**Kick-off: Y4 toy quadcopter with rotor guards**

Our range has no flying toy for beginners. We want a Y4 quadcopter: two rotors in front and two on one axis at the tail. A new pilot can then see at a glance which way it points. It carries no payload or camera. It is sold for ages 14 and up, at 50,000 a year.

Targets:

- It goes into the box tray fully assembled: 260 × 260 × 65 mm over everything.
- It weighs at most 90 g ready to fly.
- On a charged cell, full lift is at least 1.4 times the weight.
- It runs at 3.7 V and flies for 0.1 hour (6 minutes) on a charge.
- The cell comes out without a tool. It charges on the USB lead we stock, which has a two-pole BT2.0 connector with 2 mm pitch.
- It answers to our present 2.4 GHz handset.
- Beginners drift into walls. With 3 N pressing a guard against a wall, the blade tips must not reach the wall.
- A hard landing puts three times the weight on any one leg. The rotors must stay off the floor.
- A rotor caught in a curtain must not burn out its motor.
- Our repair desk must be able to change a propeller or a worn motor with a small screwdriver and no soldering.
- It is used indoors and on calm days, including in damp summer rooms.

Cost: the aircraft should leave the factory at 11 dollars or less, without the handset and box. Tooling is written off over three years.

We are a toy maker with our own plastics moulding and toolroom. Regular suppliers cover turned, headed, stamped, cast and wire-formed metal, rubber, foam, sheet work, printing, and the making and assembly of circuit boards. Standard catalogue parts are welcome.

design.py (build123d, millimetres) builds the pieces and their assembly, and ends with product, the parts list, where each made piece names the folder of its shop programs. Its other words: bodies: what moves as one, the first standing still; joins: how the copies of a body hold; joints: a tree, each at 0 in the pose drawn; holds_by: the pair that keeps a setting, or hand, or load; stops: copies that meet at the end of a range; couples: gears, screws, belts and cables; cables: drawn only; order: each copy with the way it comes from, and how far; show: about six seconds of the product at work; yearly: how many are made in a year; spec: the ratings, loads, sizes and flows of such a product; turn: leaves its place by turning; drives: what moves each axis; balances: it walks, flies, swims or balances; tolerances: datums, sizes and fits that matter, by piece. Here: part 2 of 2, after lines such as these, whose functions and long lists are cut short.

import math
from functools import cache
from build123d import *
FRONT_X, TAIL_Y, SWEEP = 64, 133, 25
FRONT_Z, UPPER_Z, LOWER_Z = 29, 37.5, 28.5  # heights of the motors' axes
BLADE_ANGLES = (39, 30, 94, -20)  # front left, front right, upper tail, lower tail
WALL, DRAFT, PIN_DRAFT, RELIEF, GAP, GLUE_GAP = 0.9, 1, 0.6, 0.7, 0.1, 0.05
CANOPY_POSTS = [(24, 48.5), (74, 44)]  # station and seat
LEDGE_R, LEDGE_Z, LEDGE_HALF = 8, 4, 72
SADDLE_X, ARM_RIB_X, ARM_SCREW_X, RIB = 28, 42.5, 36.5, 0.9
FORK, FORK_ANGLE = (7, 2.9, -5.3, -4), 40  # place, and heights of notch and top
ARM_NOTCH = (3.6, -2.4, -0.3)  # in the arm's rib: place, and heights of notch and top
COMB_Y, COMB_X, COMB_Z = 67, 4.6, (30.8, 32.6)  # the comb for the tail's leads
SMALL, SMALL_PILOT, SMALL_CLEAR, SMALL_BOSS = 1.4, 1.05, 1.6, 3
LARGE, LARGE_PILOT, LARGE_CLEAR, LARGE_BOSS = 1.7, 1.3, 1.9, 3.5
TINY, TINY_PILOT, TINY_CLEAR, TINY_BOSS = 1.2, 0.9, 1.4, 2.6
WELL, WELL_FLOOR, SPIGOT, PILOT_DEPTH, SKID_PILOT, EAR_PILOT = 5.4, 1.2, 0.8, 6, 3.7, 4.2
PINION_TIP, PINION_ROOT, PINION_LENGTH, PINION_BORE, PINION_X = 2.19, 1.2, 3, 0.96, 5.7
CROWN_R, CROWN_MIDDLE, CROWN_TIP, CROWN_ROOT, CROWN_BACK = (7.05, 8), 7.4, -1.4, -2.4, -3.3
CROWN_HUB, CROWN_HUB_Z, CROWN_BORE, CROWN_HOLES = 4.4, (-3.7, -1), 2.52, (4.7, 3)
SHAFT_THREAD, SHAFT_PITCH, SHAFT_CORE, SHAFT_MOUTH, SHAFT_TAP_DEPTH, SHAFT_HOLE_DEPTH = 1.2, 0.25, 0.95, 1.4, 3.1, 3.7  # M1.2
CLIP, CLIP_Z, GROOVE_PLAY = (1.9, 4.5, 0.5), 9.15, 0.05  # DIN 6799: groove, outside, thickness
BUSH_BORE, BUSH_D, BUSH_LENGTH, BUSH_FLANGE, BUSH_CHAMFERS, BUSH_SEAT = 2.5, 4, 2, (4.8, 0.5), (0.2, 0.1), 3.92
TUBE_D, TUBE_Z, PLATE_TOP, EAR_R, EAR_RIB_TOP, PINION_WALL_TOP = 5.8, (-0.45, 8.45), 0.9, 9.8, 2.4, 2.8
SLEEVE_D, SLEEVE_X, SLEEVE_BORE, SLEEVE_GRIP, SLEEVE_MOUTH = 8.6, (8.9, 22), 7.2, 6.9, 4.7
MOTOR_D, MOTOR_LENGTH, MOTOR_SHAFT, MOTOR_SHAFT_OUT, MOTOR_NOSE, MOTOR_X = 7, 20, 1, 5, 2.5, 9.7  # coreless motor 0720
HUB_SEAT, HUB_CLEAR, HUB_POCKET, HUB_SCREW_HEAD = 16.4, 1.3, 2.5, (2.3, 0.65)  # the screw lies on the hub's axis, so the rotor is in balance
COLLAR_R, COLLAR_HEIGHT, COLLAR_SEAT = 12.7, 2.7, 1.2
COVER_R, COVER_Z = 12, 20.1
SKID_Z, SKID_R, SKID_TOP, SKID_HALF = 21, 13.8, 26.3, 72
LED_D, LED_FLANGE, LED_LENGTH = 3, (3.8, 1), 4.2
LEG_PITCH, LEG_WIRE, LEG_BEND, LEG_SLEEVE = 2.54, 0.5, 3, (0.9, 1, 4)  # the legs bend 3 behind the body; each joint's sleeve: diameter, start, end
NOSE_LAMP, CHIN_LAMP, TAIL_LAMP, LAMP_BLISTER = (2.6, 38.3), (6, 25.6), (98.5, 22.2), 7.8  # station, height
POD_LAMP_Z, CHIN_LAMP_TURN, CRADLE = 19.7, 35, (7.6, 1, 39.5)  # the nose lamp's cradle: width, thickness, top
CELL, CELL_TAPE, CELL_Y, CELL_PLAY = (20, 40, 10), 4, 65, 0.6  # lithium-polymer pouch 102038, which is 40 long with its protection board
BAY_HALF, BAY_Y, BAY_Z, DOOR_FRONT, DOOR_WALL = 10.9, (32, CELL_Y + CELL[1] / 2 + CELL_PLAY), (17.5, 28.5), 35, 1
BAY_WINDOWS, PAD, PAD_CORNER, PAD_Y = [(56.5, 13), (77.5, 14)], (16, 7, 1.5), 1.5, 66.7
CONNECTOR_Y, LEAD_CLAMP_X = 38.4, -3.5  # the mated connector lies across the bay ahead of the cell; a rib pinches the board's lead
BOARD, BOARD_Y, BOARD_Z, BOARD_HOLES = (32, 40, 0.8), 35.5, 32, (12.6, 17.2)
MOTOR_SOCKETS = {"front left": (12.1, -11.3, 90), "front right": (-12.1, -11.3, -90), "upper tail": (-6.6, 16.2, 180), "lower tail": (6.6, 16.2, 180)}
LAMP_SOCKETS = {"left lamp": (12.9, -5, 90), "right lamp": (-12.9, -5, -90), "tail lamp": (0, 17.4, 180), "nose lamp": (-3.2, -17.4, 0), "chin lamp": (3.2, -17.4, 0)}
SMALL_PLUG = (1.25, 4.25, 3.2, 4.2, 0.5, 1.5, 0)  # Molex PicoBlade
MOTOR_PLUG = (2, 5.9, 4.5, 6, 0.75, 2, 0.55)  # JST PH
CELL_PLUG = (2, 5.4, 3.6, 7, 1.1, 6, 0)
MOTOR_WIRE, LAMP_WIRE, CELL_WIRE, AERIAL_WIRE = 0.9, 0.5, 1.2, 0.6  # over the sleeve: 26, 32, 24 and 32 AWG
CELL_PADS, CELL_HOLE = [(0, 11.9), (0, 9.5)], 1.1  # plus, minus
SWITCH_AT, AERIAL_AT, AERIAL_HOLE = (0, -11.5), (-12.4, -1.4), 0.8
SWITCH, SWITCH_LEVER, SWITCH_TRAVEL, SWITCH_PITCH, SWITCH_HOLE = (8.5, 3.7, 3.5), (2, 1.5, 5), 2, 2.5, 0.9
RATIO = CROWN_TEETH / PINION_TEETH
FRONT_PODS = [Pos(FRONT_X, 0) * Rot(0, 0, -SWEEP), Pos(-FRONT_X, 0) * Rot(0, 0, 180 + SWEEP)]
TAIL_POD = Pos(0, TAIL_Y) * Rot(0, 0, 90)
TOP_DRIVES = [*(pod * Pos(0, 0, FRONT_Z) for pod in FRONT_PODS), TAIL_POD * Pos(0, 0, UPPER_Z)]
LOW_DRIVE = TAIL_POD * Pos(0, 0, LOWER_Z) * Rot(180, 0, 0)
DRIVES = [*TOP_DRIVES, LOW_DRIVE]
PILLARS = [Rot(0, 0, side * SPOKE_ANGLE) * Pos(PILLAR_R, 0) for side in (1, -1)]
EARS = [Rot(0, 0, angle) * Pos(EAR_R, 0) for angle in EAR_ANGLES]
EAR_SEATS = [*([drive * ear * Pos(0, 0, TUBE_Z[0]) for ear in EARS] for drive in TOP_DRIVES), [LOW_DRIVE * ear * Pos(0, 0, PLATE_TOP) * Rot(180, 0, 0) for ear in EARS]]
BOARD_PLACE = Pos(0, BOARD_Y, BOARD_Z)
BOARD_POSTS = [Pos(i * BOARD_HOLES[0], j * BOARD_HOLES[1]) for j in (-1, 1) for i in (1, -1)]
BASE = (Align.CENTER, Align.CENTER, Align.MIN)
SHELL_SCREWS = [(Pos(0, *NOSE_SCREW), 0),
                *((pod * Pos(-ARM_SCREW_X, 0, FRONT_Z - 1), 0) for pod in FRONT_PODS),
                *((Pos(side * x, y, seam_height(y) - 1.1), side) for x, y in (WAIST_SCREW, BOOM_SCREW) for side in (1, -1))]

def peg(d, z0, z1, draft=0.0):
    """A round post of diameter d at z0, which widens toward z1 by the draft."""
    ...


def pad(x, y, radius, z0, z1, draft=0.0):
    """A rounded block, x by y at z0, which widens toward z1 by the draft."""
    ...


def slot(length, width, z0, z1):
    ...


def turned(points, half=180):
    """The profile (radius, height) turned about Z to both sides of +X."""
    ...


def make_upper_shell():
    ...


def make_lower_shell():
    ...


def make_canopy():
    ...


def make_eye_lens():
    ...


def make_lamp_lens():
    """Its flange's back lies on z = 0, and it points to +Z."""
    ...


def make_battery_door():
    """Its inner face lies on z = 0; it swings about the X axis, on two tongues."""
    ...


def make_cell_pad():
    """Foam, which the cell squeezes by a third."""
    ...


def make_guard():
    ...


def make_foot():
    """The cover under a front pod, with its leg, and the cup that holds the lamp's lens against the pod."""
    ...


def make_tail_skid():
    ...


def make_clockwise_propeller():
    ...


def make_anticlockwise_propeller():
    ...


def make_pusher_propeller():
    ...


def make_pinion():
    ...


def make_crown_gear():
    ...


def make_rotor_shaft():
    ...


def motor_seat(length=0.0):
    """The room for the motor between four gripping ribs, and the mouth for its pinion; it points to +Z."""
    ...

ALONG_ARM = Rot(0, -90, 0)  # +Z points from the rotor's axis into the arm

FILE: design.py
def make_motor_carrier():
    (bottom, top), r, (front, rear) = TUBE_Z, SLEEVE_D / 2, SLEEVE_X
    with BuildPart() as carrier:
        with BuildSketch(Plane.XY.offset(bottom)):  # plate with two ears
            with Locations(*EARS), Locations((-EAR_R / 2, 0)):
                SlotCenterToCenter(EAR_R, TINY_BOSS)
            with Locations((-MOTOR_X / 2, 0)):
                Rectangle(MOTOR_X, SLEEVE_MOUTH + 2.3)
        extrude(amount=PLATE_TOP - bottom)
        with BuildSketch(Plane.XY.offset(PLATE_TOP)):  # a rib to each ear
            with Locations(*EARS), Locations((-EAR_R / 2, 0)):
                SlotOverall(EAR_R - TINY_BOSS - 0.6, RIB)
        extrude(amount=EAR_RIB_TOP - PLATE_TOP)
        add(Pos(-(MOTOR_X + 1.6) / 2, 0) * pad(MOTOR_X - 1.6, SLEEVE_MOUTH + 2.3, 1.2, 0.5, PINION_WALL_TOP))  # wall round the pinion
        add(peg(TUBE_D - 0.1, top, bottom, PIN_DRAFT))
        add(Pos(-(front + 3.8) / 2, 0) * pad(front - 3.8 + 0.4, SLEEVE_MOUTH + 0.5, 0.4, -1, 4), mode=Mode.SUBTRACT)
        add(ALONG_ARM * turned([(0, front - 0.1), (r, front + 0.1), (r, rear - 0.1), (0, rear + 0.1)]))
        add(ALONG_ARM * motor_seat(1), mode=Mode.SUBTRACT)
        add(Pos(-(front + rear) / 2 - 0.4, 0) * slot(8, 3, -r - 1, r + 1), mode=Mode.SUBTRACT)  # cooling windows
        seat = BUSH_SEAT / 2
        add(turned([(0, bottom), (seat + 0.15, bottom), (seat, bottom + 0.3), (seat, top - 0.3), (seat + 0.15, top), (0, top)]), mode=Mode.SUBTRACT)
        with Locations(*EARS):
            Hole(TINY_CLEAR / 2, 3)
    return carrier.part


# ---------------------------------------------------------------- flight board

def socket_pins(place, size):
    return [place * Pos(side * size[0] / 2, 0) for side in (-1, 1)]


MOTOR_PLACES, LAMP_PLACES = ([Pos(x, y) * Rot(0, 0, turn) for x, y, turn in sockets.values()] for sockets in (MOTOR_SOCKETS, LAMP_SOCKETS))


def make_flight_board():
    with BuildPart() as board:
        with BuildSketch():
            RectangleRounded(*BOARD[:2], 2)
            with Locations(*BOARD_POSTS):
                Circle(SMALL_CLEAR / 2, mode=Mode.SUBTRACT)
            for places, size in ((MOTOR_PLACES, MOTOR_PLUG), (LAMP_PLACES, SMALL_PLUG)):
                with Locations(*(pin for place in places for pin in socket_pins(place, size))):
                    Circle(size[4] / 2, mode=Mode.SUBTRACT)
            with Locations(*CELL_PADS):
                Circle(CELL_HOLE / 2, mode=Mode.SUBTRACT)
            with Locations(SWITCH_AT), GridLocations(SWITCH_PITCH, 1, 3, 1):
                Circle(SWITCH_HOLE / 2, mode=Mode.SUBTRACT)
            with Locations(AERIAL_AT):
                Circle(AERIAL_HOLE / 2, mode=Mode.SUBTRACT)
        extrude(amount=BOARD[2])
    return board.part


# ---------------------------------------------------------------- bought parts

def make_motor_can():
    with BuildPart() as can:
        with Locations((0, 0, -MOTOR_LENGTH)):
            Cylinder(MOTOR_D / 2, MOTOR_LENGTH, align=BASE)
        fillet(can.edges().group_by(Axis.Z)[-1], 0.4)
        Cylinder(MOTOR_NOSE / 2, 0.5, align=BASE)
        with Locations((0, 0, -MOTOR_LENGTH)):
            Cylinder(MOTOR_D / 2 - 0.5, 0.8, mode=Mode.SUBTRACT)  # the brush cap lies inside the rim
        with Locations((0, 0, 0.5)):
            Hole(MOTOR_SHAFT / 2 + 0.03, MOTOR_LENGTH - 1.5)
    return can.part


def make_motor_shaft():
    with BuildPart() as shaft:
        add(peg(MOTOR_SHAFT, 3 - MOTOR_LENGTH, MOTOR_SHAFT_OUT))
        chamfer(shaft.edges().group_by(Axis.Z)[-1], 0.1)
    return shaft.part


def make_bush():
    """The flange's shoulder lies on z = 0, the body above it."""
    flange, thick = BUSH_FLANGE
    with BuildPart() as bush:
        Cylinder(BUSH_D / 2, BUSH_LENGTH, align=BASE)
        chamfer(bush.edges().sort_by(Axis.Z)[-1], BUSH_CHAMFERS[0])
        with Locations((0, 0, -thick)):
            Cylinder(flange / 2, thick, align=BASE)
        Hole(BUSH_BORE / 2, 2 * BUSH_LENGTH)
        chamfer(bush.edges().filter_by(GeomType.CIRCLE).group_by(SortBy.RADIUS)[0], BUSH_CHAMFERS[1])
    return bush.part


def make_shaft_clip():
    """It opens toward +X."""
    groove, outside, thick = CLIP
    with BuildPart() as clip:
        with BuildSketch():
            Circle(outside / 2)
            Circle(groove / 2, mode=Mode.SUBTRACT)
            with Locations((outside / 2, 0)):
                Rectangle(outside, 0.85 * groove, mode=Mode.SUBTRACT)
        extrude(amount=thick)
    return clip.part


def make_lamp():
    """The front of its flange lies on z = 0; its legs are bent toward -X, and the leads' joints are sleeved."""
    bend, (sleeve, start, end) = -LED_FLANGE[1] - LEG_BEND, LEG_SLEEVE
    with BuildPart() as lamp:
        Cylinder(LED_D / 2, LED_LENGTH, align=BASE)
        fillet(lamp.edges().sort_by(Axis.Z)[-1], LED_D / 2 - 0.05)
        add(peg(LED_FLANGE[0], -LED_FLANGE[1], 0))
        with Locations((0, 0, bend)), GridLocations(1, LEG_PITCH, 1, 2):
            Box(LEG_WIRE, LEG_WIRE, LEG_BEND, align=BASE)
            with Locations((-start / 2, 0)):
                Box(start + LEG_WIRE, LEG_WIRE, LEG_WIRE)
            add(ALONG_ARM * peg(sleeve, start, end))
    return lamp.part


def make_cell():
    width, length, thick = CELL
    with BuildPart() as cell:
        with Locations((0, CELL_TAPE / 2, 0)):
            Box(width, length - CELL_TAPE, thick, align=BASE)
        fillet(cell.edges().filter_by(Axis.Y), 1.8)
        with Locations((0, (CELL_TAPE - length) / 2, 0.6)):
            Box(width - 1, CELL_TAPE, thick - 1.2, align=BASE)  # sealed end and protection board, under tape
    return cell.part


def socket(size, tail=2):
    """Its pins stand out by `tail` under the housing."""
    pitch, width, depth, height, hole, _, behind = size
    with BuildPart() as housing:
        with Locations((0, -behind, 0)):
            Box(width, depth, height, align=BASE)
        with Locations((0, -behind, 1.2)):
            Box(width - 0.9, depth - 0.9, height, align=BASE, mode=Mode.SUBTRACT)
            with Locations((0, depth / 2, 0)):
                Box(pitch, 2, height, align=BASE, mode=Mode.SUBTRACT)  # keyway
        with GridLocations(pitch, 1, 2, 1):
            add(peg(hole - 0.1, -tail, height - 1))
    return housing.part


def plug(size):
    pitch, width, depth, height, hole, grip, behind = size
    with BuildPart() as housing:
        with Locations((0, -behind, 1.2)):
            Box(width - 0.95, depth - 0.95, height - 1.2, align=BASE)
            with Locations((0, depth / 2 - 0.5, 0)):
                Box(pitch - 0.1, 1, height - 1.2, align=BASE)  # key
        with Locations((0, -behind, height)):
            Box(width, depth, grip, align=BASE)
        with GridLocations(pitch, 1, 2, 1):
            add(peg(hole - 0.1, 0, height - 0.8), mode=Mode.SUBTRACT)
    return housing.part


def make_small_socket():
    return socket(SMALL_PLUG)


def make_small_plug():
    return plug(SMALL_PLUG)


def make_motor_socket():
    return socket(MOTOR_PLUG)


def make_motor_plug():
    return plug(MOTOR_PLUG)


def make_cell_socket():
    return socket(CELL_PLUG, tail=0)


def make_cell_plug():
    return plug(CELL_PLUG)


def make_switch_body():
    length, width, height = SWITCH
    with BuildPart() as switch:
        Box(length - 0.4, width - 0.4, height, align=BASE)
        with Locations((0, 0, 0.8)):
            Box(length, width, height - 0.8, align=BASE)  # steel frame folded round the base
        with Locations((0, 0, height)):
            Box(SWITCH_LEVER[0] + SWITCH_TRAVEL + 0.2, SWITCH_LEVER[1] + 0.2, 2, mode=Mode.SUBTRACT)
        with Locations((0, 0, -1.2)), GridLocations(SWITCH_PITCH, 1, 3, 1):
            Box(0.6, 0.4, 4)
    return switch.part


def make_switch_lever():
    with BuildPart() as lever:
        with Locations((-SWITCH_TRAVEL / 2, 0, SWITCH[2] - 0.95)):
            Box(*SWITCH_LEVER[:2], SWITCH_LEVER[2] + 0.95, align=BASE)
    return lever.part


def make_screw(d, length):
    """Pan-head tapping screw with a cross recess."""
    head, height = 1.9 * d, 0.83 * d
    with BuildPart() as screw:
        add(turned([(0, -length), (0.15, -length), (d / 2, 0.8 * d - length), (d / 2, 0), (head / 2, 0), (head / 2, 0.55 * height), (0.35 * head, height), (0, height)]))
        with Locations((0, 0, height)), PolarLocations(0, 2, 0, 180):
            Box(0.55 * head, 0.25 * d, height, mode=Mode.SUBTRACT)
    return screw.part


def make_hub_screw():
    """Machine screw with a low pan head and a cross recess."""
    (head, height), r = HUB_SCREW_HEAD, SHAFT_THREAD / 2
    with BuildPart() as screw:
        add(turned([(0, -HUB_SCREW), (r - 0.15, -HUB_SCREW), (r, 0.15 - HUB_SCREW), (r, 0), (head / 2, 0), (head / 2, height - 0.2), (head / 2 - 0.3, height), (0, height)]))
        with Locations((0, 0, height)), PolarLocations(0, 2, 0, 180):
            Box(0.55 * head, 0.3, 1.4 * height, mode=Mode.SUBTRACT)
    return screw.part


# ---------------------------------------------------------------- where things sit

OVER = Rot(180, 0, 0)
ROTORS = ["front left", "front right", "upper tail", "lower tail"]
HANDS = [-1, 1, -1, 1]  # 1: anticlockwise from above
SPINS = [Pos(drive.position) * Rot(0, 0, angle) for drive, angle in zip(DRIVES, BLADE_ANGLES)]
SHAFTS = [spin * Rot(180 * (drive is LOW_DRIVE), 0, 0) for spin, drive in zip(SPINS, DRIVES)]
MOTORS = [drive * Pos(-MOTOR_X, 0) * Rot(0, 90, 0) for drive in DRIVES]
BUSHES = [drive * end for drive in DRIVES for end in (Pos(0, 0, TUBE_Z[0]), Pos(0, 0, TUBE_Z[1]) * OVER)]
LEDGES = [drive * Pos(0, 0, LEDGE_Z) for drive in TOP_DRIVES]
LAMPS = [*(pod * Pos(0, 0, POD_LAMP_Z) * OVER for pod in FRONT_PODS), Pos(0, *TAIL_LAMP) * Rot(0, 0, 90) * OVER,
         Pos(0, *NOSE_LAMP) * Rot(90, 0, 0), Pos(0, *CHIN_LAMP) * Rot(0, 0, 180 + CHIN_LAMP_TURN) * OVER]
MOTOR_PLUGS, PLUGS = ([BOARD_PLACE * Pos(0, 0, BOARD[2]) * place for place in places] for places in (MOTOR_PLACES, LAMP_PLACES))
CONNECTOR_LENGTH = CELL_PLUG[3] + CELL_PLUG[5]
CELL_SOCKET = Pos(CONNECTOR_LENGTH / 2, CONNECTOR_Y, BAY_Z[0] + CELL_PLUG[2] / 2) * ALONG_ARM * Rot(0, 0, -90)
SWITCH_PLACE = BOARD_PLACE * Pos(*SWITCH_AT) * OVER
DOOR_PLACE = Pos(0, DOOR_FRONT, BAY_Z[0])
HUB_SCREW, SHORT_SCREW, GUARD_SCREW, SKID_SCREW, SHELL_SCREW, CARRIER_SCREW = 4, 5, 8, 14, 5, 5  # lengths
SHORT_SCREWS = {
    "canopy": [Pos(0, y, seat - WELL_FLOOR) * OVER for y, seat in CANOPY_POSTS],
    "board": [BOARD_PLACE * post * Pos(0, 0, BOARD[2]) for post in BOARD_POSTS],
    "foot": [pod * pillar * Pos(0, 0, COVER_Z) * OVER for pod in FRONT_PODS for pillar in PILLARS],
    "guard": [LEDGES[2] * pillar * Pos(0, 0, COLLAR_SEAT) for pillar in PILLARS],
}

if __name__ == "__main__":
    guard, foot, clockwise = make_guard(), make_foot(), make_clockwise_propeller()
    carrier, bush, can, motor_shaft, pinion = make_motor_carrier(), make_bush(), make_motor_can(), make_motor_shaft(), make_pinion()
    gear, shaft, lens, lamp = make_crown_gear(), make_rotor_shaft(), make_lamp_lens(), make_lamp()
    small_socket, small_plug, motor_socket, motor_plug = make_small_socket(), make_small_plug(), make_motor_socket(), make_motor_plug()
    short_screw, guard_screw, skid_screw = (make_screw(SMALL, length) for length in (SHORT_SCREW, GUARD_SCREW, SKID_SCREW))
    clip, hub_screw, carrier_screw, shell_screw = make_shaft_clip(), make_hub_screw(), make_screw(TINY, CARRIER_SCREW), make_screw(LARGE, SHELL_SCREW)
    assembly = Compound(children=[
        Location() * make_lower_shell(),  # Lower shell-1
        Location() * make_upper_shell(),  # Upper shell-1
        Location() * make_canopy(),  # Canopy-1
        Location() * make_eye_lens(),  # Eye lens-1
        DOOR_PLACE * make_battery_door(),  # Battery door-1
        *[ledge * guard for ledge in LEDGES],  # Guard
        *[pod * foot for pod in FRONT_PODS],  # Foot
        TAIL_POD * make_tail_skid(),  # Tail skid-1
        SPINS[0] * clockwise,  # Clockwise propeller-1
        SPINS[1] * make_anticlockwise_propeller(),  # Anticlockwise propeller-1
        SPINS[2] * clockwise,  # Clockwise propeller-2
        SPINS[3] * make_pusher_propeller(),  # Pusher propeller-1
        *[drive * carrier for drive in DRIVES],  # Motor carrier
        *[place * bush for place in BUSHES],  # Bush
        *[place * can for place in MOTORS],  # Motor can
        *[place * motor_shaft for place in MOTORS],  # Motor shaft
        *[drive * ALONG_ARM * Pos(0, 0, PINION_X) * pinion for drive in DRIVES],  # Pinion
        *[drive * gear for drive in DRIVES],  # Crown gear
        *[place * shaft for place in SHAFTS],  # Rotor shaft
        *[drive * Pos(0, 0, CLIP_Z) * clip for drive in DRIVES],  # Shaft clip
        *[place * lens for place in LAMPS],  # Lamp lens
        *[place * lamp for place in LAMPS],  # Lamp
        BOARD_PLACE * make_flight_board(),  # Flight board-1
        *[place * small_socket for place in PLUGS],  # Socket
        *[place * small_plug for place in PLUGS],  # Plug
        *[place * motor_socket for place in MOTOR_PLUGS],  # Motor socket
        *[place * motor_plug for place in MOTOR_PLUGS],  # Motor plug
        CELL_SOCKET * make_cell_socket(),  # Cell socket-1
        CELL_SOCKET * make_cell_plug(),  # Cell plug-1
        SWITCH_PLACE * make_switch_body(),  # Switch body-1
        SWITCH_PLACE * make_switch_lever(),  # Switch lever-1
        Pos(0, CELL_Y, BAY_Z[0]) * make_cell(),  # Cell-1
        Pos(0, PAD_Y, BAY_Z[1] - PAD[2]) * make_cell_pad(),  # Cell pad-1
        *[place * Pos(0, 0, HUB_SEAT) * hub_screw for place in SHAFTS],  # Hub screw
        *[seat * Pos(0, 0, PLATE_TOP - TUBE_Z[0]) * carrier_screw for seats in EAR_SEATS for seat in seats],  # Carrier screw
        *[place * short_screw for places in SHORT_SCREWS.values() for place in places],  # Short screw
        *[ledge * pillar * Pos(0, 0, COLLAR_SEAT) * guard_screw for ledge in LEDGES[:2] for pillar in PILLARS],  # Guard screw
        *[TAIL_POD * pillar * Pos(0, 0, SKID_Z) * OVER * skid_screw for pillar in PILLARS],  # Skid screw
        *[place * Pos(0, 0, -WELL_FLOOR) * OVER * shell_screw for place, _ in SHELL_SCREWS],  # Shell screw
    ])


# ---------------------------------------------------------------- product

UP, DOWN = [0, 0, 1], [0, 0, -1]
PROPELLERS = ["Clockwise propeller-1", "Anticlockwise propeller-1", "Clockwise propeller-2", "Pusher propeller-1"]


def point(place, x=0.0, y=0.0, z=0.0):
    return [round(v, 3) for v in (place * Pos(x, y, z)).position]


def way(place, x, y, z):
    return [round(v, 5) for v in (place * Pos(x, y, z)).position - place.position]


def copies(name, first, last):
    return [f"{name}-{k}" for k in range(first, last + 1)]


def short_screws(use):
    before = sum(len(SHORT_SCREWS[other]) for other in list(SHORT_SCREWS)[:list(SHORT_SCREWS).index(use)])
    return copies("Short screw", before + 1, before + len(SHORT_SCREWS[use]))


def put(names, direction, travel=30):
    return {"put": [names] if isinstance(names, str) else names, "from": direction, "travel": travel}


def drive_steps(k):
    """Builds drive k aside, clips its shaft in, and screws it into the lower shell from above."""
    drive = DRIVES[k - 1]
    gear_side, prop_side, arm_side = way(drive, 0, 0, -1), way(drive, 0, 0, 1), way(drive, -1, 0, 0)
    motor = [{"put": [f"Motor can-{k}", f"Motor shaft-{k}"]}, put(f"Pinion-{k}", way(drive, 1, 0, 0), 8)]
    spindle = [{"put": [f"Rotor shaft-{k}"]}, put(f"Crown gear-{k}", prop_side, 22)]
    unit = [{"put": [f"Motor carrier-{k}"]}, put(f"Bush-{2 * k - 1}", gear_side, 8), put(f"Bush-{2 * k}", prop_side, 8),
            {"group": f"motor {k}", "steps": motor}, put(f"@motor {k}", arm_side),
            {"group": f"spindle {k}", "steps": spindle}, put(f"@spindle {k}", gear_side), put(f"Shaft clip-{k}", arm_side, 8)]
    return [{"group": f"drive {k}", "steps": unit}, put(f"@drive {k}", UP, 40), put(copies("Carrier screw", 2 * k - 1, 2 * k), UP)]


def foot_steps(k):
    return [{"group": f"foot {k}", "steps": [{"put": [f"Foot-{k}"]}, put(f"Lamp lens-{k}", UP)]}, put(f"@foot {k}", DOWN)]


def cable(d, colour, points, ways):
    return {"d": d, "finish": f"{colour} plastic", "through": [["frame", [round(v, 3) for v in p], [round(v, 3) for v in w]] for p, w in zip(points, ways)]}


def wire(d, colour, points, start, end, *beyond):
    """A lead that leaves its first point along `start`, arrives at its last along `end`, and runs on through the points and directions beyond."""
    ways = [start, *(list(((Vector(c) - Vector(b)).normalized() + (Vector(b) - Vector(a)).normalized()).normalized()) for a, b, c in zip(points, points[1:], points[2:])), end]
    return cable(d, colour, *zip(*zip(points, ways), *beyond))


def pair(d, colours, route, start, plug_place, size):
    """Two leads along route(side), which arch over into their plug; the first colour goes to pin 1, the plus."""
    pins = [Vector(point(plug_place, s * size[0] / 2, 0, size[3] + size[5])) for s in (-1, 1)]
    routes = sorted((route(1), route(-1)), key=lambda points: Vector(points[-1]).dot(pins[1] - pins[0]))
    leads = []
    for colour, pin, points in zip(colours, pins, routes):
        toward = (Vector(*points[-1][:2]) - Vector(pin.X, pin.Y)).normalized()
        (rise, _), *arch = u_turn(pin + toward * 2 * PLUG_ARCH, UP, pin)
        leads.append(wire(d, colour, [*points, rise], start, UP, *arch))
    return leads


def u_turn(start, heading, end):
    """Points and directions on the half circle that leaves `start` along the heading."""
    middle, across = (Vector(start) + Vector(end)) / 2, (Vector(start) - Vector(end)) / 2
    ahead = Vector(heading) * across.length
    return [(middle + across * math.cos(a) + ahead * math.sin(a), (ahead * math.cos(a) - across * math.sin(a)).normalized()) for a in map(math.radians, range(0, 181, 45))]


PLUG_ARCH = 3.4  # radius of the leads over their plugs
CELL_BEND = 3.7  # radius of the loops in the cell's and the board's leads
# A motor is made for one direction. The lower tail drive hangs upside down, so only the front right motor is of the other kind
MOTOR_COLOURS = [("red", "blue") if hand * way(drive, 0, 0, 1)[2] < 0 else ("white", "black") for hand, drive in zip(HANDS, DRIVES)]
MOTOR_END = -MOTOR_X - MOTOR_LENGTH + 0.4


def lamp_tail(k, side, beyond=0.0, behind=0.0):
    return point(LAMPS[k], -LEG_SLEEVE[2] - beyond, side * LEG_PITCH / 2, -LED_FLANGE[1] - LEG_BEND - behind)


def supply_leads():
    """The board's lead is 35 long or more behind its clamp, so the connector hangs 16 under the open bay, where two hands part it. The cell's own lead is about 20 long."""
    out, east, west = [], Vector(1, 0, 0), Vector(-1, 0, 0)
    for side, colour, (x, y) in zip((-1, 1), ("red", "black"), CELL_PADS):
        pad_end = Vector(x, BOARD_Y + y, BOARD_Z - CELL_WIRE / 2)
        socket_end, plug_end = (CELL_SOCKET.position + Vector(-along, side * CELL_PLUG[0] / 2, 0) for along in (0, CONNECTOR_LENGTH))
        across = u_turn(pad_end + west * (1 - LEAD_CLAMP_X), west, (LEAD_CLAMP_X - 1, socket_end.Y - 2, pad_end.Z - 0.3))
        down = u_turn(socket_end + Vector(0, -1, 2 * CELL_BEND), east, socket_end)
        out.append(cable(CELL_WIRE, colour, *zip((pad_end, west), *across, *down)))
        up = u_turn(plug_end, west, plug_end + Vector(0, 0.7 * CELL_BEND, 1.87 * CELL_BEND))
        out.append(cable(CELL_WIRE, colour, *zip(*up, ((1.5 - 1.5 * side, CELL_Y - CELL[1] / 2, BAY_Z[0] + 5), (0.7, 0.5, -0.5)))))
    return out


def leads():
    """Every motor and lamp sits in the lower shell, so all leads are laid in their notches and plugged before the upper shell goes on."""
    out, (notch_y, notch, _) = [], ARM_NOTCH
    lamp_z, motor_z = notch + 0.6 * LAMP_WIRE, notch + 1.1 * LAMP_WIRE + MOTOR_WIRE / 2
    for k, (drive, hand) in enumerate(zip(DRIVES[:2], (1, -1))):
        motor = lambda s: [*(point(drive, *p) for p in ((MOTOR_END, 1.4 * s, 0), (-33, 2.5 * s, -0.4), (-ARM_SCREW_X, notch_y * s, -1), (1.5 - ARM_RIB_X, notch_y * s, motor_z),
                                                        (-0.5 - ARM_RIB_X, notch_y * s, motor_z), (-45.6, 3.4 * s, -0.3), (-47.8, 2.6 * s, 2.8))), (hand * 19.8, 23 + 1.4 * s * hand, 36.5)]
        lamp = lambda s: [lamp_tail(k, -s), *(point(drive, *p) for p in ((-FORK[0], FORK[1] * s, FORK[2] + 0.4), (-9.3, 4.5 * s, -3.7), (-13, 4.7 * s, -2.8), (-20, 4.6 * s, -2.8), (-30, 4.4 * s, -2.8),
                                                                         (-ARM_SCREW_X, 4 * s, -2.4), (1.5 - ARM_RIB_X, notch_y * s, lamp_z), (-1 - ARM_RIB_X, notch_y * s, lamp_z), (-48.5, 3.2 * s + hand, -0.6))),
                          (hand * (18.8 + 0.5 * s * hand), 27.4 + 0.7 * s * hand, 33.6)]
        out += pair(MOTOR_WIRE, MOTOR_COLOURS[k], motor, way(drive, -1, 0, 0), MOTOR_PLUGS[k], MOTOR_PLUG)
        out += pair(LAMP_WIRE, ("yellow", "green"), lamp, way(drive, -1, 0, 0), PLUGS[k], SMALL_PLUG)
    combed = lambda x, d, s: [(x + s * d / 2, COMB_Y + ahead, COMB_Z[0] + 0.6 * d) for ahead in (3, 0)] + [(x + s * d / 2, COMB_Y - 3.2, COMB_Z[0] + 0.6 * d + 0.8)]
    for k, hand, z, over_latch in ((2, -1, UPPER_Z, 35.5), (3, 1, LOWER_Z, 31.8)):
        route = lambda s: [(1.4 * s, TAIL_Y + MOTOR_END, z), (1.5 * s, 101, z), (hand * 2 + 0.6 * s, 91, over_latch), *combed(hand * COMB_X, MOTOR_WIRE, s), (hand * 5.6 + 0.7 * s, 60, 35.2)]
        out += pair(MOTOR_WIRE, MOTOR_COLOURS[k], route, [0, -1, 0], MOTOR_PLUGS[k], MOTOR_PLUG)
    tail = lambda s: [lamp_tail(2, s), (1.1 * s, 92.6, 27), (0.7 * s, 90.8, 29.4), (0.4 * s, 87.6, 31), *combed(0, LAMP_WIRE, s), (0.5 * s, 60.8, 34.4)]
    nose = lambda s: [lamp_tail(3, s), (-7.6 - 0.5 * s, 6.8, 35.6 + 0.6 * s), (-8.4 - 0.6 * s, 9.6, 32.6), (-7.4 - 0.8 * s, 12.4, 34.8)]
    chin = lambda s: [lamp_tail(4, s), lamp_tail(4, s, 2.4, 1.2), (6.4 - 0.6 * s, 11.4 + 0.5 * s, 34.6)]
    for k, route in enumerate((tail, nose, chin), 2):
        out += pair(LAMP_WIRE, ("yellow", "green"), route, way(LAMPS[k], -1, 0, 0), PLUGS[k], SMALL_PLUG)
    foot = point(BOARD_PLACE, *AERIAL_AT, BOARD[2])
    return [*out, *supply_leads(), wire(AERIAL_WIRE, "white", [foot, (-12, 37, 42), (-11.5, 47, 45.5), (-10.5, 57, 44.5)], UP, [0.1, 1, -0.1])]


def moulded(name, material, finish):
    return {name: {"folder": name.lower().replace(" ", "_"), "material": material, "finish": finish}}


RED, BLACK = "#dc2a1e plastic", "#26282c plastic"
MOTOR = "coreless motor 7 x 20, shaft 1, 3.7 V, 55000 rpm"
SLIDE_SWITCH = "slide switch SPDT, 8.5 x 3.7, 2 mm travel, lever 5"
ROTOR_SPEED = 9000 * 6  # degrees a second, at full throttle on a charged cell

product = {
    "name": "Y4 toy quadcopter with rotor guards",
    "yearly": 50000,
    "pieces": {
        **moulded("Lower shell", "ABS", BLACK), **moulded("Upper shell", "ABS", RED), **moulded("Canopy", "ABS", BLACK),
        **moulded("Eye lens", "PC", "clear"), **moulded("Lamp lens", "PC", "clear"), **moulded("Battery door", "ABS", BLACK),
        **moulded("Guard", "PP", BLACK), **moulded("Foot", "ABS", BLACK), **moulded("Tail skid", "PA6-GF30", BLACK),
        **moulded("Clockwise propeller", "PP", RED), **moulded("Anticlockwise propeller", "PP", RED), **moulded("Pusher propeller", "PP", RED),
        **moulded("Motor carrier", "PA6", "white plastic"), **moulded("Pinion", "PA6", "white plastic"), **moulded("Crown gear", "acetal (POM)", "white plastic"),
        "Rotor shaft": {"folder": "rotor_shaft", "material": "stainless steel 304", "finish": "stainless steel"},
        "Cell pad": {"folder": "cell_pad", "material": "foam", "finish": "black foam"},
        "Flight board": {"folder": "flight_board", "material": "FR4", "finish": "green"},
        "Bush": {"bought": f"flanged sintered bush {BUSH_BORE} x {BUSH_D} x {BUSH_LENGTH + BUSH_FLANGE[1]}, flange {BUSH_FLANGE[0]} x {BUSH_FLANGE[1]}",
                 "material": "sintered bronze SINT-A50, oil-soaked", "finish": "bronze", "grams": 0.14},
        "Shaft clip": {"bought": f"DIN6799 {CLIP[0]}"},
        # The motors' leads are ordered to length, and are drawn under "cables"
        "Motor can": {"bought": MOTOR, "material": "steel, nickel plated", "finish": "nickel", "grams": 3.31},
        "Motor shaft": {"bought": MOTOR, "material": "stainless steel", "finish": "steel", "grams": 0.18},
        "Lamp": {"bought": "LED lamp 3 mm (T-1), 3 V 10 mA, with leads", "material": "epoxy", "finish": "clear", "grams": 0.1},
        # The cell's own board cuts off above 10 A, under 3 V, over 4.25 V, and when its thermistor is hot
        "Cell": {"bought": "lithium polymer pouch cell 102038, 3.7 V, 500 mAh, 25C, with protection board and thermistor, 40 long overall", "material": "foil pouch, lithium polymer", "finish": "silver foil", "grams": 13.5},
        "Socket": {"bought": "Molex PicoBlade header 53047-0210, 2 pins, 1.25 mm", "material": "PA66, tinned brass", "finish": "cream plastic", "grams": 0.05},
        "Plug": {"bought": "Molex PicoBlade plug 51021-0200, 2 crimp contacts", "material": "PA66, tinned bronze", "finish": "white plastic", "grams": 0.05},
        "Motor socket": {"bought": "JST PH header B2B-PH-K-S, 2 pins, 2 mm, 2 A", "material": "PA66, tinned brass", "finish": "cream plastic", "grams": 0.12},
        "Motor plug": {"bought": "JST PH plug PHR-2, 2 crimp contacts, 2 A", "material": "PA66, tinned bronze", "finish": "white plastic", "grams": 0.1},
        "Cell socket": {"bought": "BT2.0 connector, aircraft side, on a lead, two 1 mm pins at 2 mm, 9 A", "material": "PA66, gilt brass", "finish": "cream plastic", "grams": 0.14},
        "Cell plug": {"bought": "BT2.0 connector, cell side, 2 solder contacts, 9 A", "material": "PA66, gilt brass", "finish": "white plastic", "grams": 0.12},
        "Switch body": {"bought": SLIDE_SWITCH, "material": "zinc steel", "finish": "zinc steel", "grams": 0.24},
        "Switch lever": {"bought": SLIDE_SWITCH, "material": "pom", "finish": "black plastic", "grams": 0.04},
        "Hub screw": {"bought": f"precision screw M{SHAFT_THREAD} x {HUB_SCREW}, pan head {HUB_SCREW_HEAD[0]}, cross recess no. 0, with a locking patch", "material": "steel", "finish": "blackened steel",
                      "threads": [{"male": True, "d": SHAFT_THREAD, "pitch": SHAFT_PITCH, "from": [0, 0, 0], "to": [0, 0, -HUB_SCREW]}]},
        "Carrier screw": {"bought": f"TAPPING {TINY}x{CARRIER_SCREW}"},
        "Short screw": {"bought": f"TAPPING {SMALL}x{SHORT_SCREW}"},
        "Guard screw": {"bought": f"TAPPING {SMALL}x{GUARD_SCREW}"},
        "Skid screw": {"bought": f"TAPPING {SMALL}x{SKID_SCREW}"},
        "Shell screw": {"bought": f"TAPPING {LARGE}x{SHELL_SCREW}"},
    },
    "bodies": {
        "frame": ["Lower shell-1"],
        **{f"{name} rotor": [f"Rotor shaft-{k}", f"Crown gear-{k}", f"Shaft clip-{k}", PROPELLERS[k - 1], f"Hub screw-{k}"] for k, name in enumerate(ROTORS, 1)},
        **{f"{name} armature": [f"Motor shaft-{k}", f"Pinion-{k}"] for k, name in enumerate(ROTORS, 1)},
        "switch lever": ["Switch lever-1"],
    },
    "joins": [
        *([f"Bush-{k}", f"Motor carrier-{(k + 1) // 2}", "press"] for k in range(1, 9)),
        *([f"{a}-{k}", f"{b}-{k}", "press"] for k in range(1, 5) for a, b in (("Motor can", "Motor carrier"), ("Pinion", "Motor shaft"), ("Crown gear", "Rotor shaft"))),
        *([f"Lamp-{k}", f"Lamp lens-{k}", "glue"] for k in range(1, 6)),
        ["Lamp lens-3", "Lower shell-1", "glue"], ["Lamp lens-4", "Lower shell-1", "glue"], ["Lamp lens-5", "Lower shell-1", "glue"],
        ["Eye lens-1", "Upper shell-1", "glue"], ["Cell pad-1", "Lower shell-1", "glue"], ["Battery door-1", "Lower shell-1", "snap"],
        *([name, "Flight board-1", "solder"] for name in (*copies("Socket", 1, 5), *copies("Motor socket", 1, 4), "Switch body-1")),
        *([f"Plug-{k}", f"Socket-{k}", "press"] for k in range(1, 6)), *([f"Motor plug-{k}", f"Motor socket-{k}", "press"] for k in range(1, 5)), ["Cell plug-1", "Cell socket-1", "press"],
    ],
    "joints": [
        *({"name": name, "type": "hinge", "on": "frame", "moves": f"{name} rotor", "at": point(drive), "axis": [0, 0, hand]} for name, drive, hand in zip(ROTORS, DRIVES, HANDS)),
        *({"name": f"{name} motor", "type": "hinge", "on": "frame", "moves": f"{name} armature", "at": point(drive, -MOTOR_X), "axis": way(drive, -1, 0, 0)} for name, drive in zip(ROTORS, DRIVES)),
        {"name": "switch", "type": "slide", "on": "frame", "moves": "switch lever", "at": point(SWITCH_PLACE, z=SWITCH[2]), "axis": [1, 0, 0], "range": [0, SWITCH_TRAVEL],
         "holds_by": ["Switch body-1", "Switch lever-1"]},
    ],
    "stops": [{"joint": "switch", "at": end, "between": ["Switch lever-1", "Switch body-1"]} for end in (0, SWITCH_TRAVEL)],
    "couples": [{"follows": f"{name} motor", "drive": name, "ratio": RATIO * hand * way(drive, 0, 0, 1)[2], "between": [f"Pinion-{k}", f"Crown gear-{k}"]}
                for k, (name, drive, hand) in enumerate(zip(ROTORS, DRIVES, HANDS), 1)],
    # 0.64 mN m an ampere, less 0.11 A without load, through 4:1 at 88%: rated at the motor's 1.6 A, peak at the board's current limit of 2 A.
    # A propeller takes 3.3 mN m and gives 0.36 N at 9000 rpm. The stacked pair loses a fifth, which leaves 1.6 times the weight.
    "drives": [{"joint": name, "by": [f"Motor can-{k}", f"Motor shaft-{k}"], "rated": 0.0033, "peak": 0.0042, "speed": ROTOR_SPEED} for k, name in enumerate(ROTORS, 1)],
    "balances": True,
    # The drive's three pressed bores keep their grip when damp and warm; the shaft's lengths set its end play
    "tolerances": {
        "Motor carrier": {"features": [{"at": [0, 0, sum(TUBE_Z) / 2], "d": BUSH_SEAT, "size": [-0.035, 0.035]}]},
        "Pinion": {"features": [{"at": [0, 0, PINION_LENGTH / 2], "d": PINION_BORE, "size": [-0.04, 0.02]}]},
        "Crown gear": {"features": [{"at": [0, 0, CROWN_ROOT], "d": CROWN_BORE, "size": [-0.035, 0.035]}]},
        "Rotor shaft": {"general": "ISO 2768-fH"},
    },
    # Cell rail: 3.7 V from the cell through its 9 A connector and a 24 AWG lead to J1; 3.6 A in a hover, 6.4 A at full throttle, 8 A at most (the cell gives 12.5 A).
    #   Motors 1 to 4: MOSFETs Q1 to Q4 (5 A each) with flyback diodes, 2 A plugs J2 to J5, a 26 AWG pair each; 1.6 A at full throttle, 2 A at most.
    #   A blocked motor (0.6 ohm) would draw 6.2 A. Each MOSFET therefore returns through a 20 milliohm shunt, R17 to R20, which has an analogue input of its own.
    #   The controller reads it in every pulse, shortens the pulses to hold 2 A rms, and stops all four motors when one has stood at that limit for 0.3 s (under 1 J in its winding).
    #   Lamps 1 to 5: MOSFET Q5 and a resistor each, plugs J6 to J10, a 32 AWG pair each, 10 mA; the two eye lamps are on the board.
    # Logic rail: 3.0 V, 60 mA, from regulator U4 behind the slide switch: controller U1, gyro U2 (I2C), radio U3 (SPI) with its wire aerial.
    # Stop: the slide switch takes the logic rail away, and pull-down resistors then hold all four gates low. There are no brakes or encoders.
    # The controller's program, which mixes the four throttles and works this limit, and the hand controller are not part of this design.
    "cables": leads(),

    "order": [
        # The lenses go on from outside and the lamps into them from inside, so that no lead or plug passes a hole
        {"put": ["Lower shell-1"]}, put(["Lamp lens-3", "Lamp lens-5"], DOWN), *foot_steps(1), *foot_steps(2), put(short_screws("foot"), DOWN),
        put(["Lamp-1", "Lamp-2", "Lamp-3", "Lamp-5"], UP),
        {"group": "nose lamp", "steps": [{"put": ["Lamp lens-4"]}, put("Lamp-4", [0, 1, 0], 8)]}, put("@nose lamp", UP),
        *drive_steps(4), *drive_steps(3), *drive_steps(1), *drive_steps(2),
        {"group": "board", "steps": [{"put": ["Flight board-1"]}, put([*copies("Socket", 1, 5), *copies("Motor socket", 1, 4)], UP, 10), put(["Switch body-1", "Switch lever-1"], DOWN, 10)]},
        put("@board", UP), put(short_screws("board"), UP), put([*copies("Plug", 1, 5), *copies("Motor plug", 1, 4)], UP),
        # The top carries no lead and nothing loose
        {"group": "top", "steps": [{"put": ["Upper shell-1"]}, put("Eye lens-1", DOWN), put("Canopy-1", UP), put(short_screws("canopy"), DOWN)]},
        put("@top", UP, 40), put(copies("Shell screw", 1, len(SHELL_SCREWS)), DOWN),
        put(copies("Guard", 1, 3), UP), put([*copies("Guard screw", 1, 4), *short_screws("guard")], UP),
        put("Tail skid-1", DOWN), put(copies("Skid screw", 1, 2), DOWN),
        put(PROPELLERS[:3], UP), put(copies("Hub screw", 1, 3), UP), put(PROPELLERS[3], DOWN), put("Hub screw-4", DOWN),
        # The socket hangs out of the bay on the board's lead; the cell is plugged to it there, and both are laid in
        put("Cell pad-1", DOWN), {"group": "connector", "steps": [{"put": ["Cell socket-1"]}, put("Cell plug-1", [-1, 0, 0], 8)]}, put("@connector", DOWN), put("Cell-1", DOWN),
        {"put": ["Battery door-1"], "turn": {"at": point(DOOR_PLACE), "axis": [-1, 0, 0], "angle": 10}, "path": [[0, 2.6, -0.46], [0, 0, -20]]},
    ],
    "show": [{"move": {"switch": SWITCH_TRAVEL}, "seconds": 0.4}, {"light": True, "seconds": 0.4},
             *({"move": dict(zip(ROTORS, (360 * n for n in turns))), "seconds": 1.1, "steady": True}
               for turns in ((1, 1, 1, 1), (4, 4, 4, 4), (8, 6, 7, 7), (10, 8, 11, 11), (13, 11, 15, 13)))],
    "spec": {"size": [None, None, 56], "grams": 84, "volts": 3.7, "run_hours": 0.1},
}
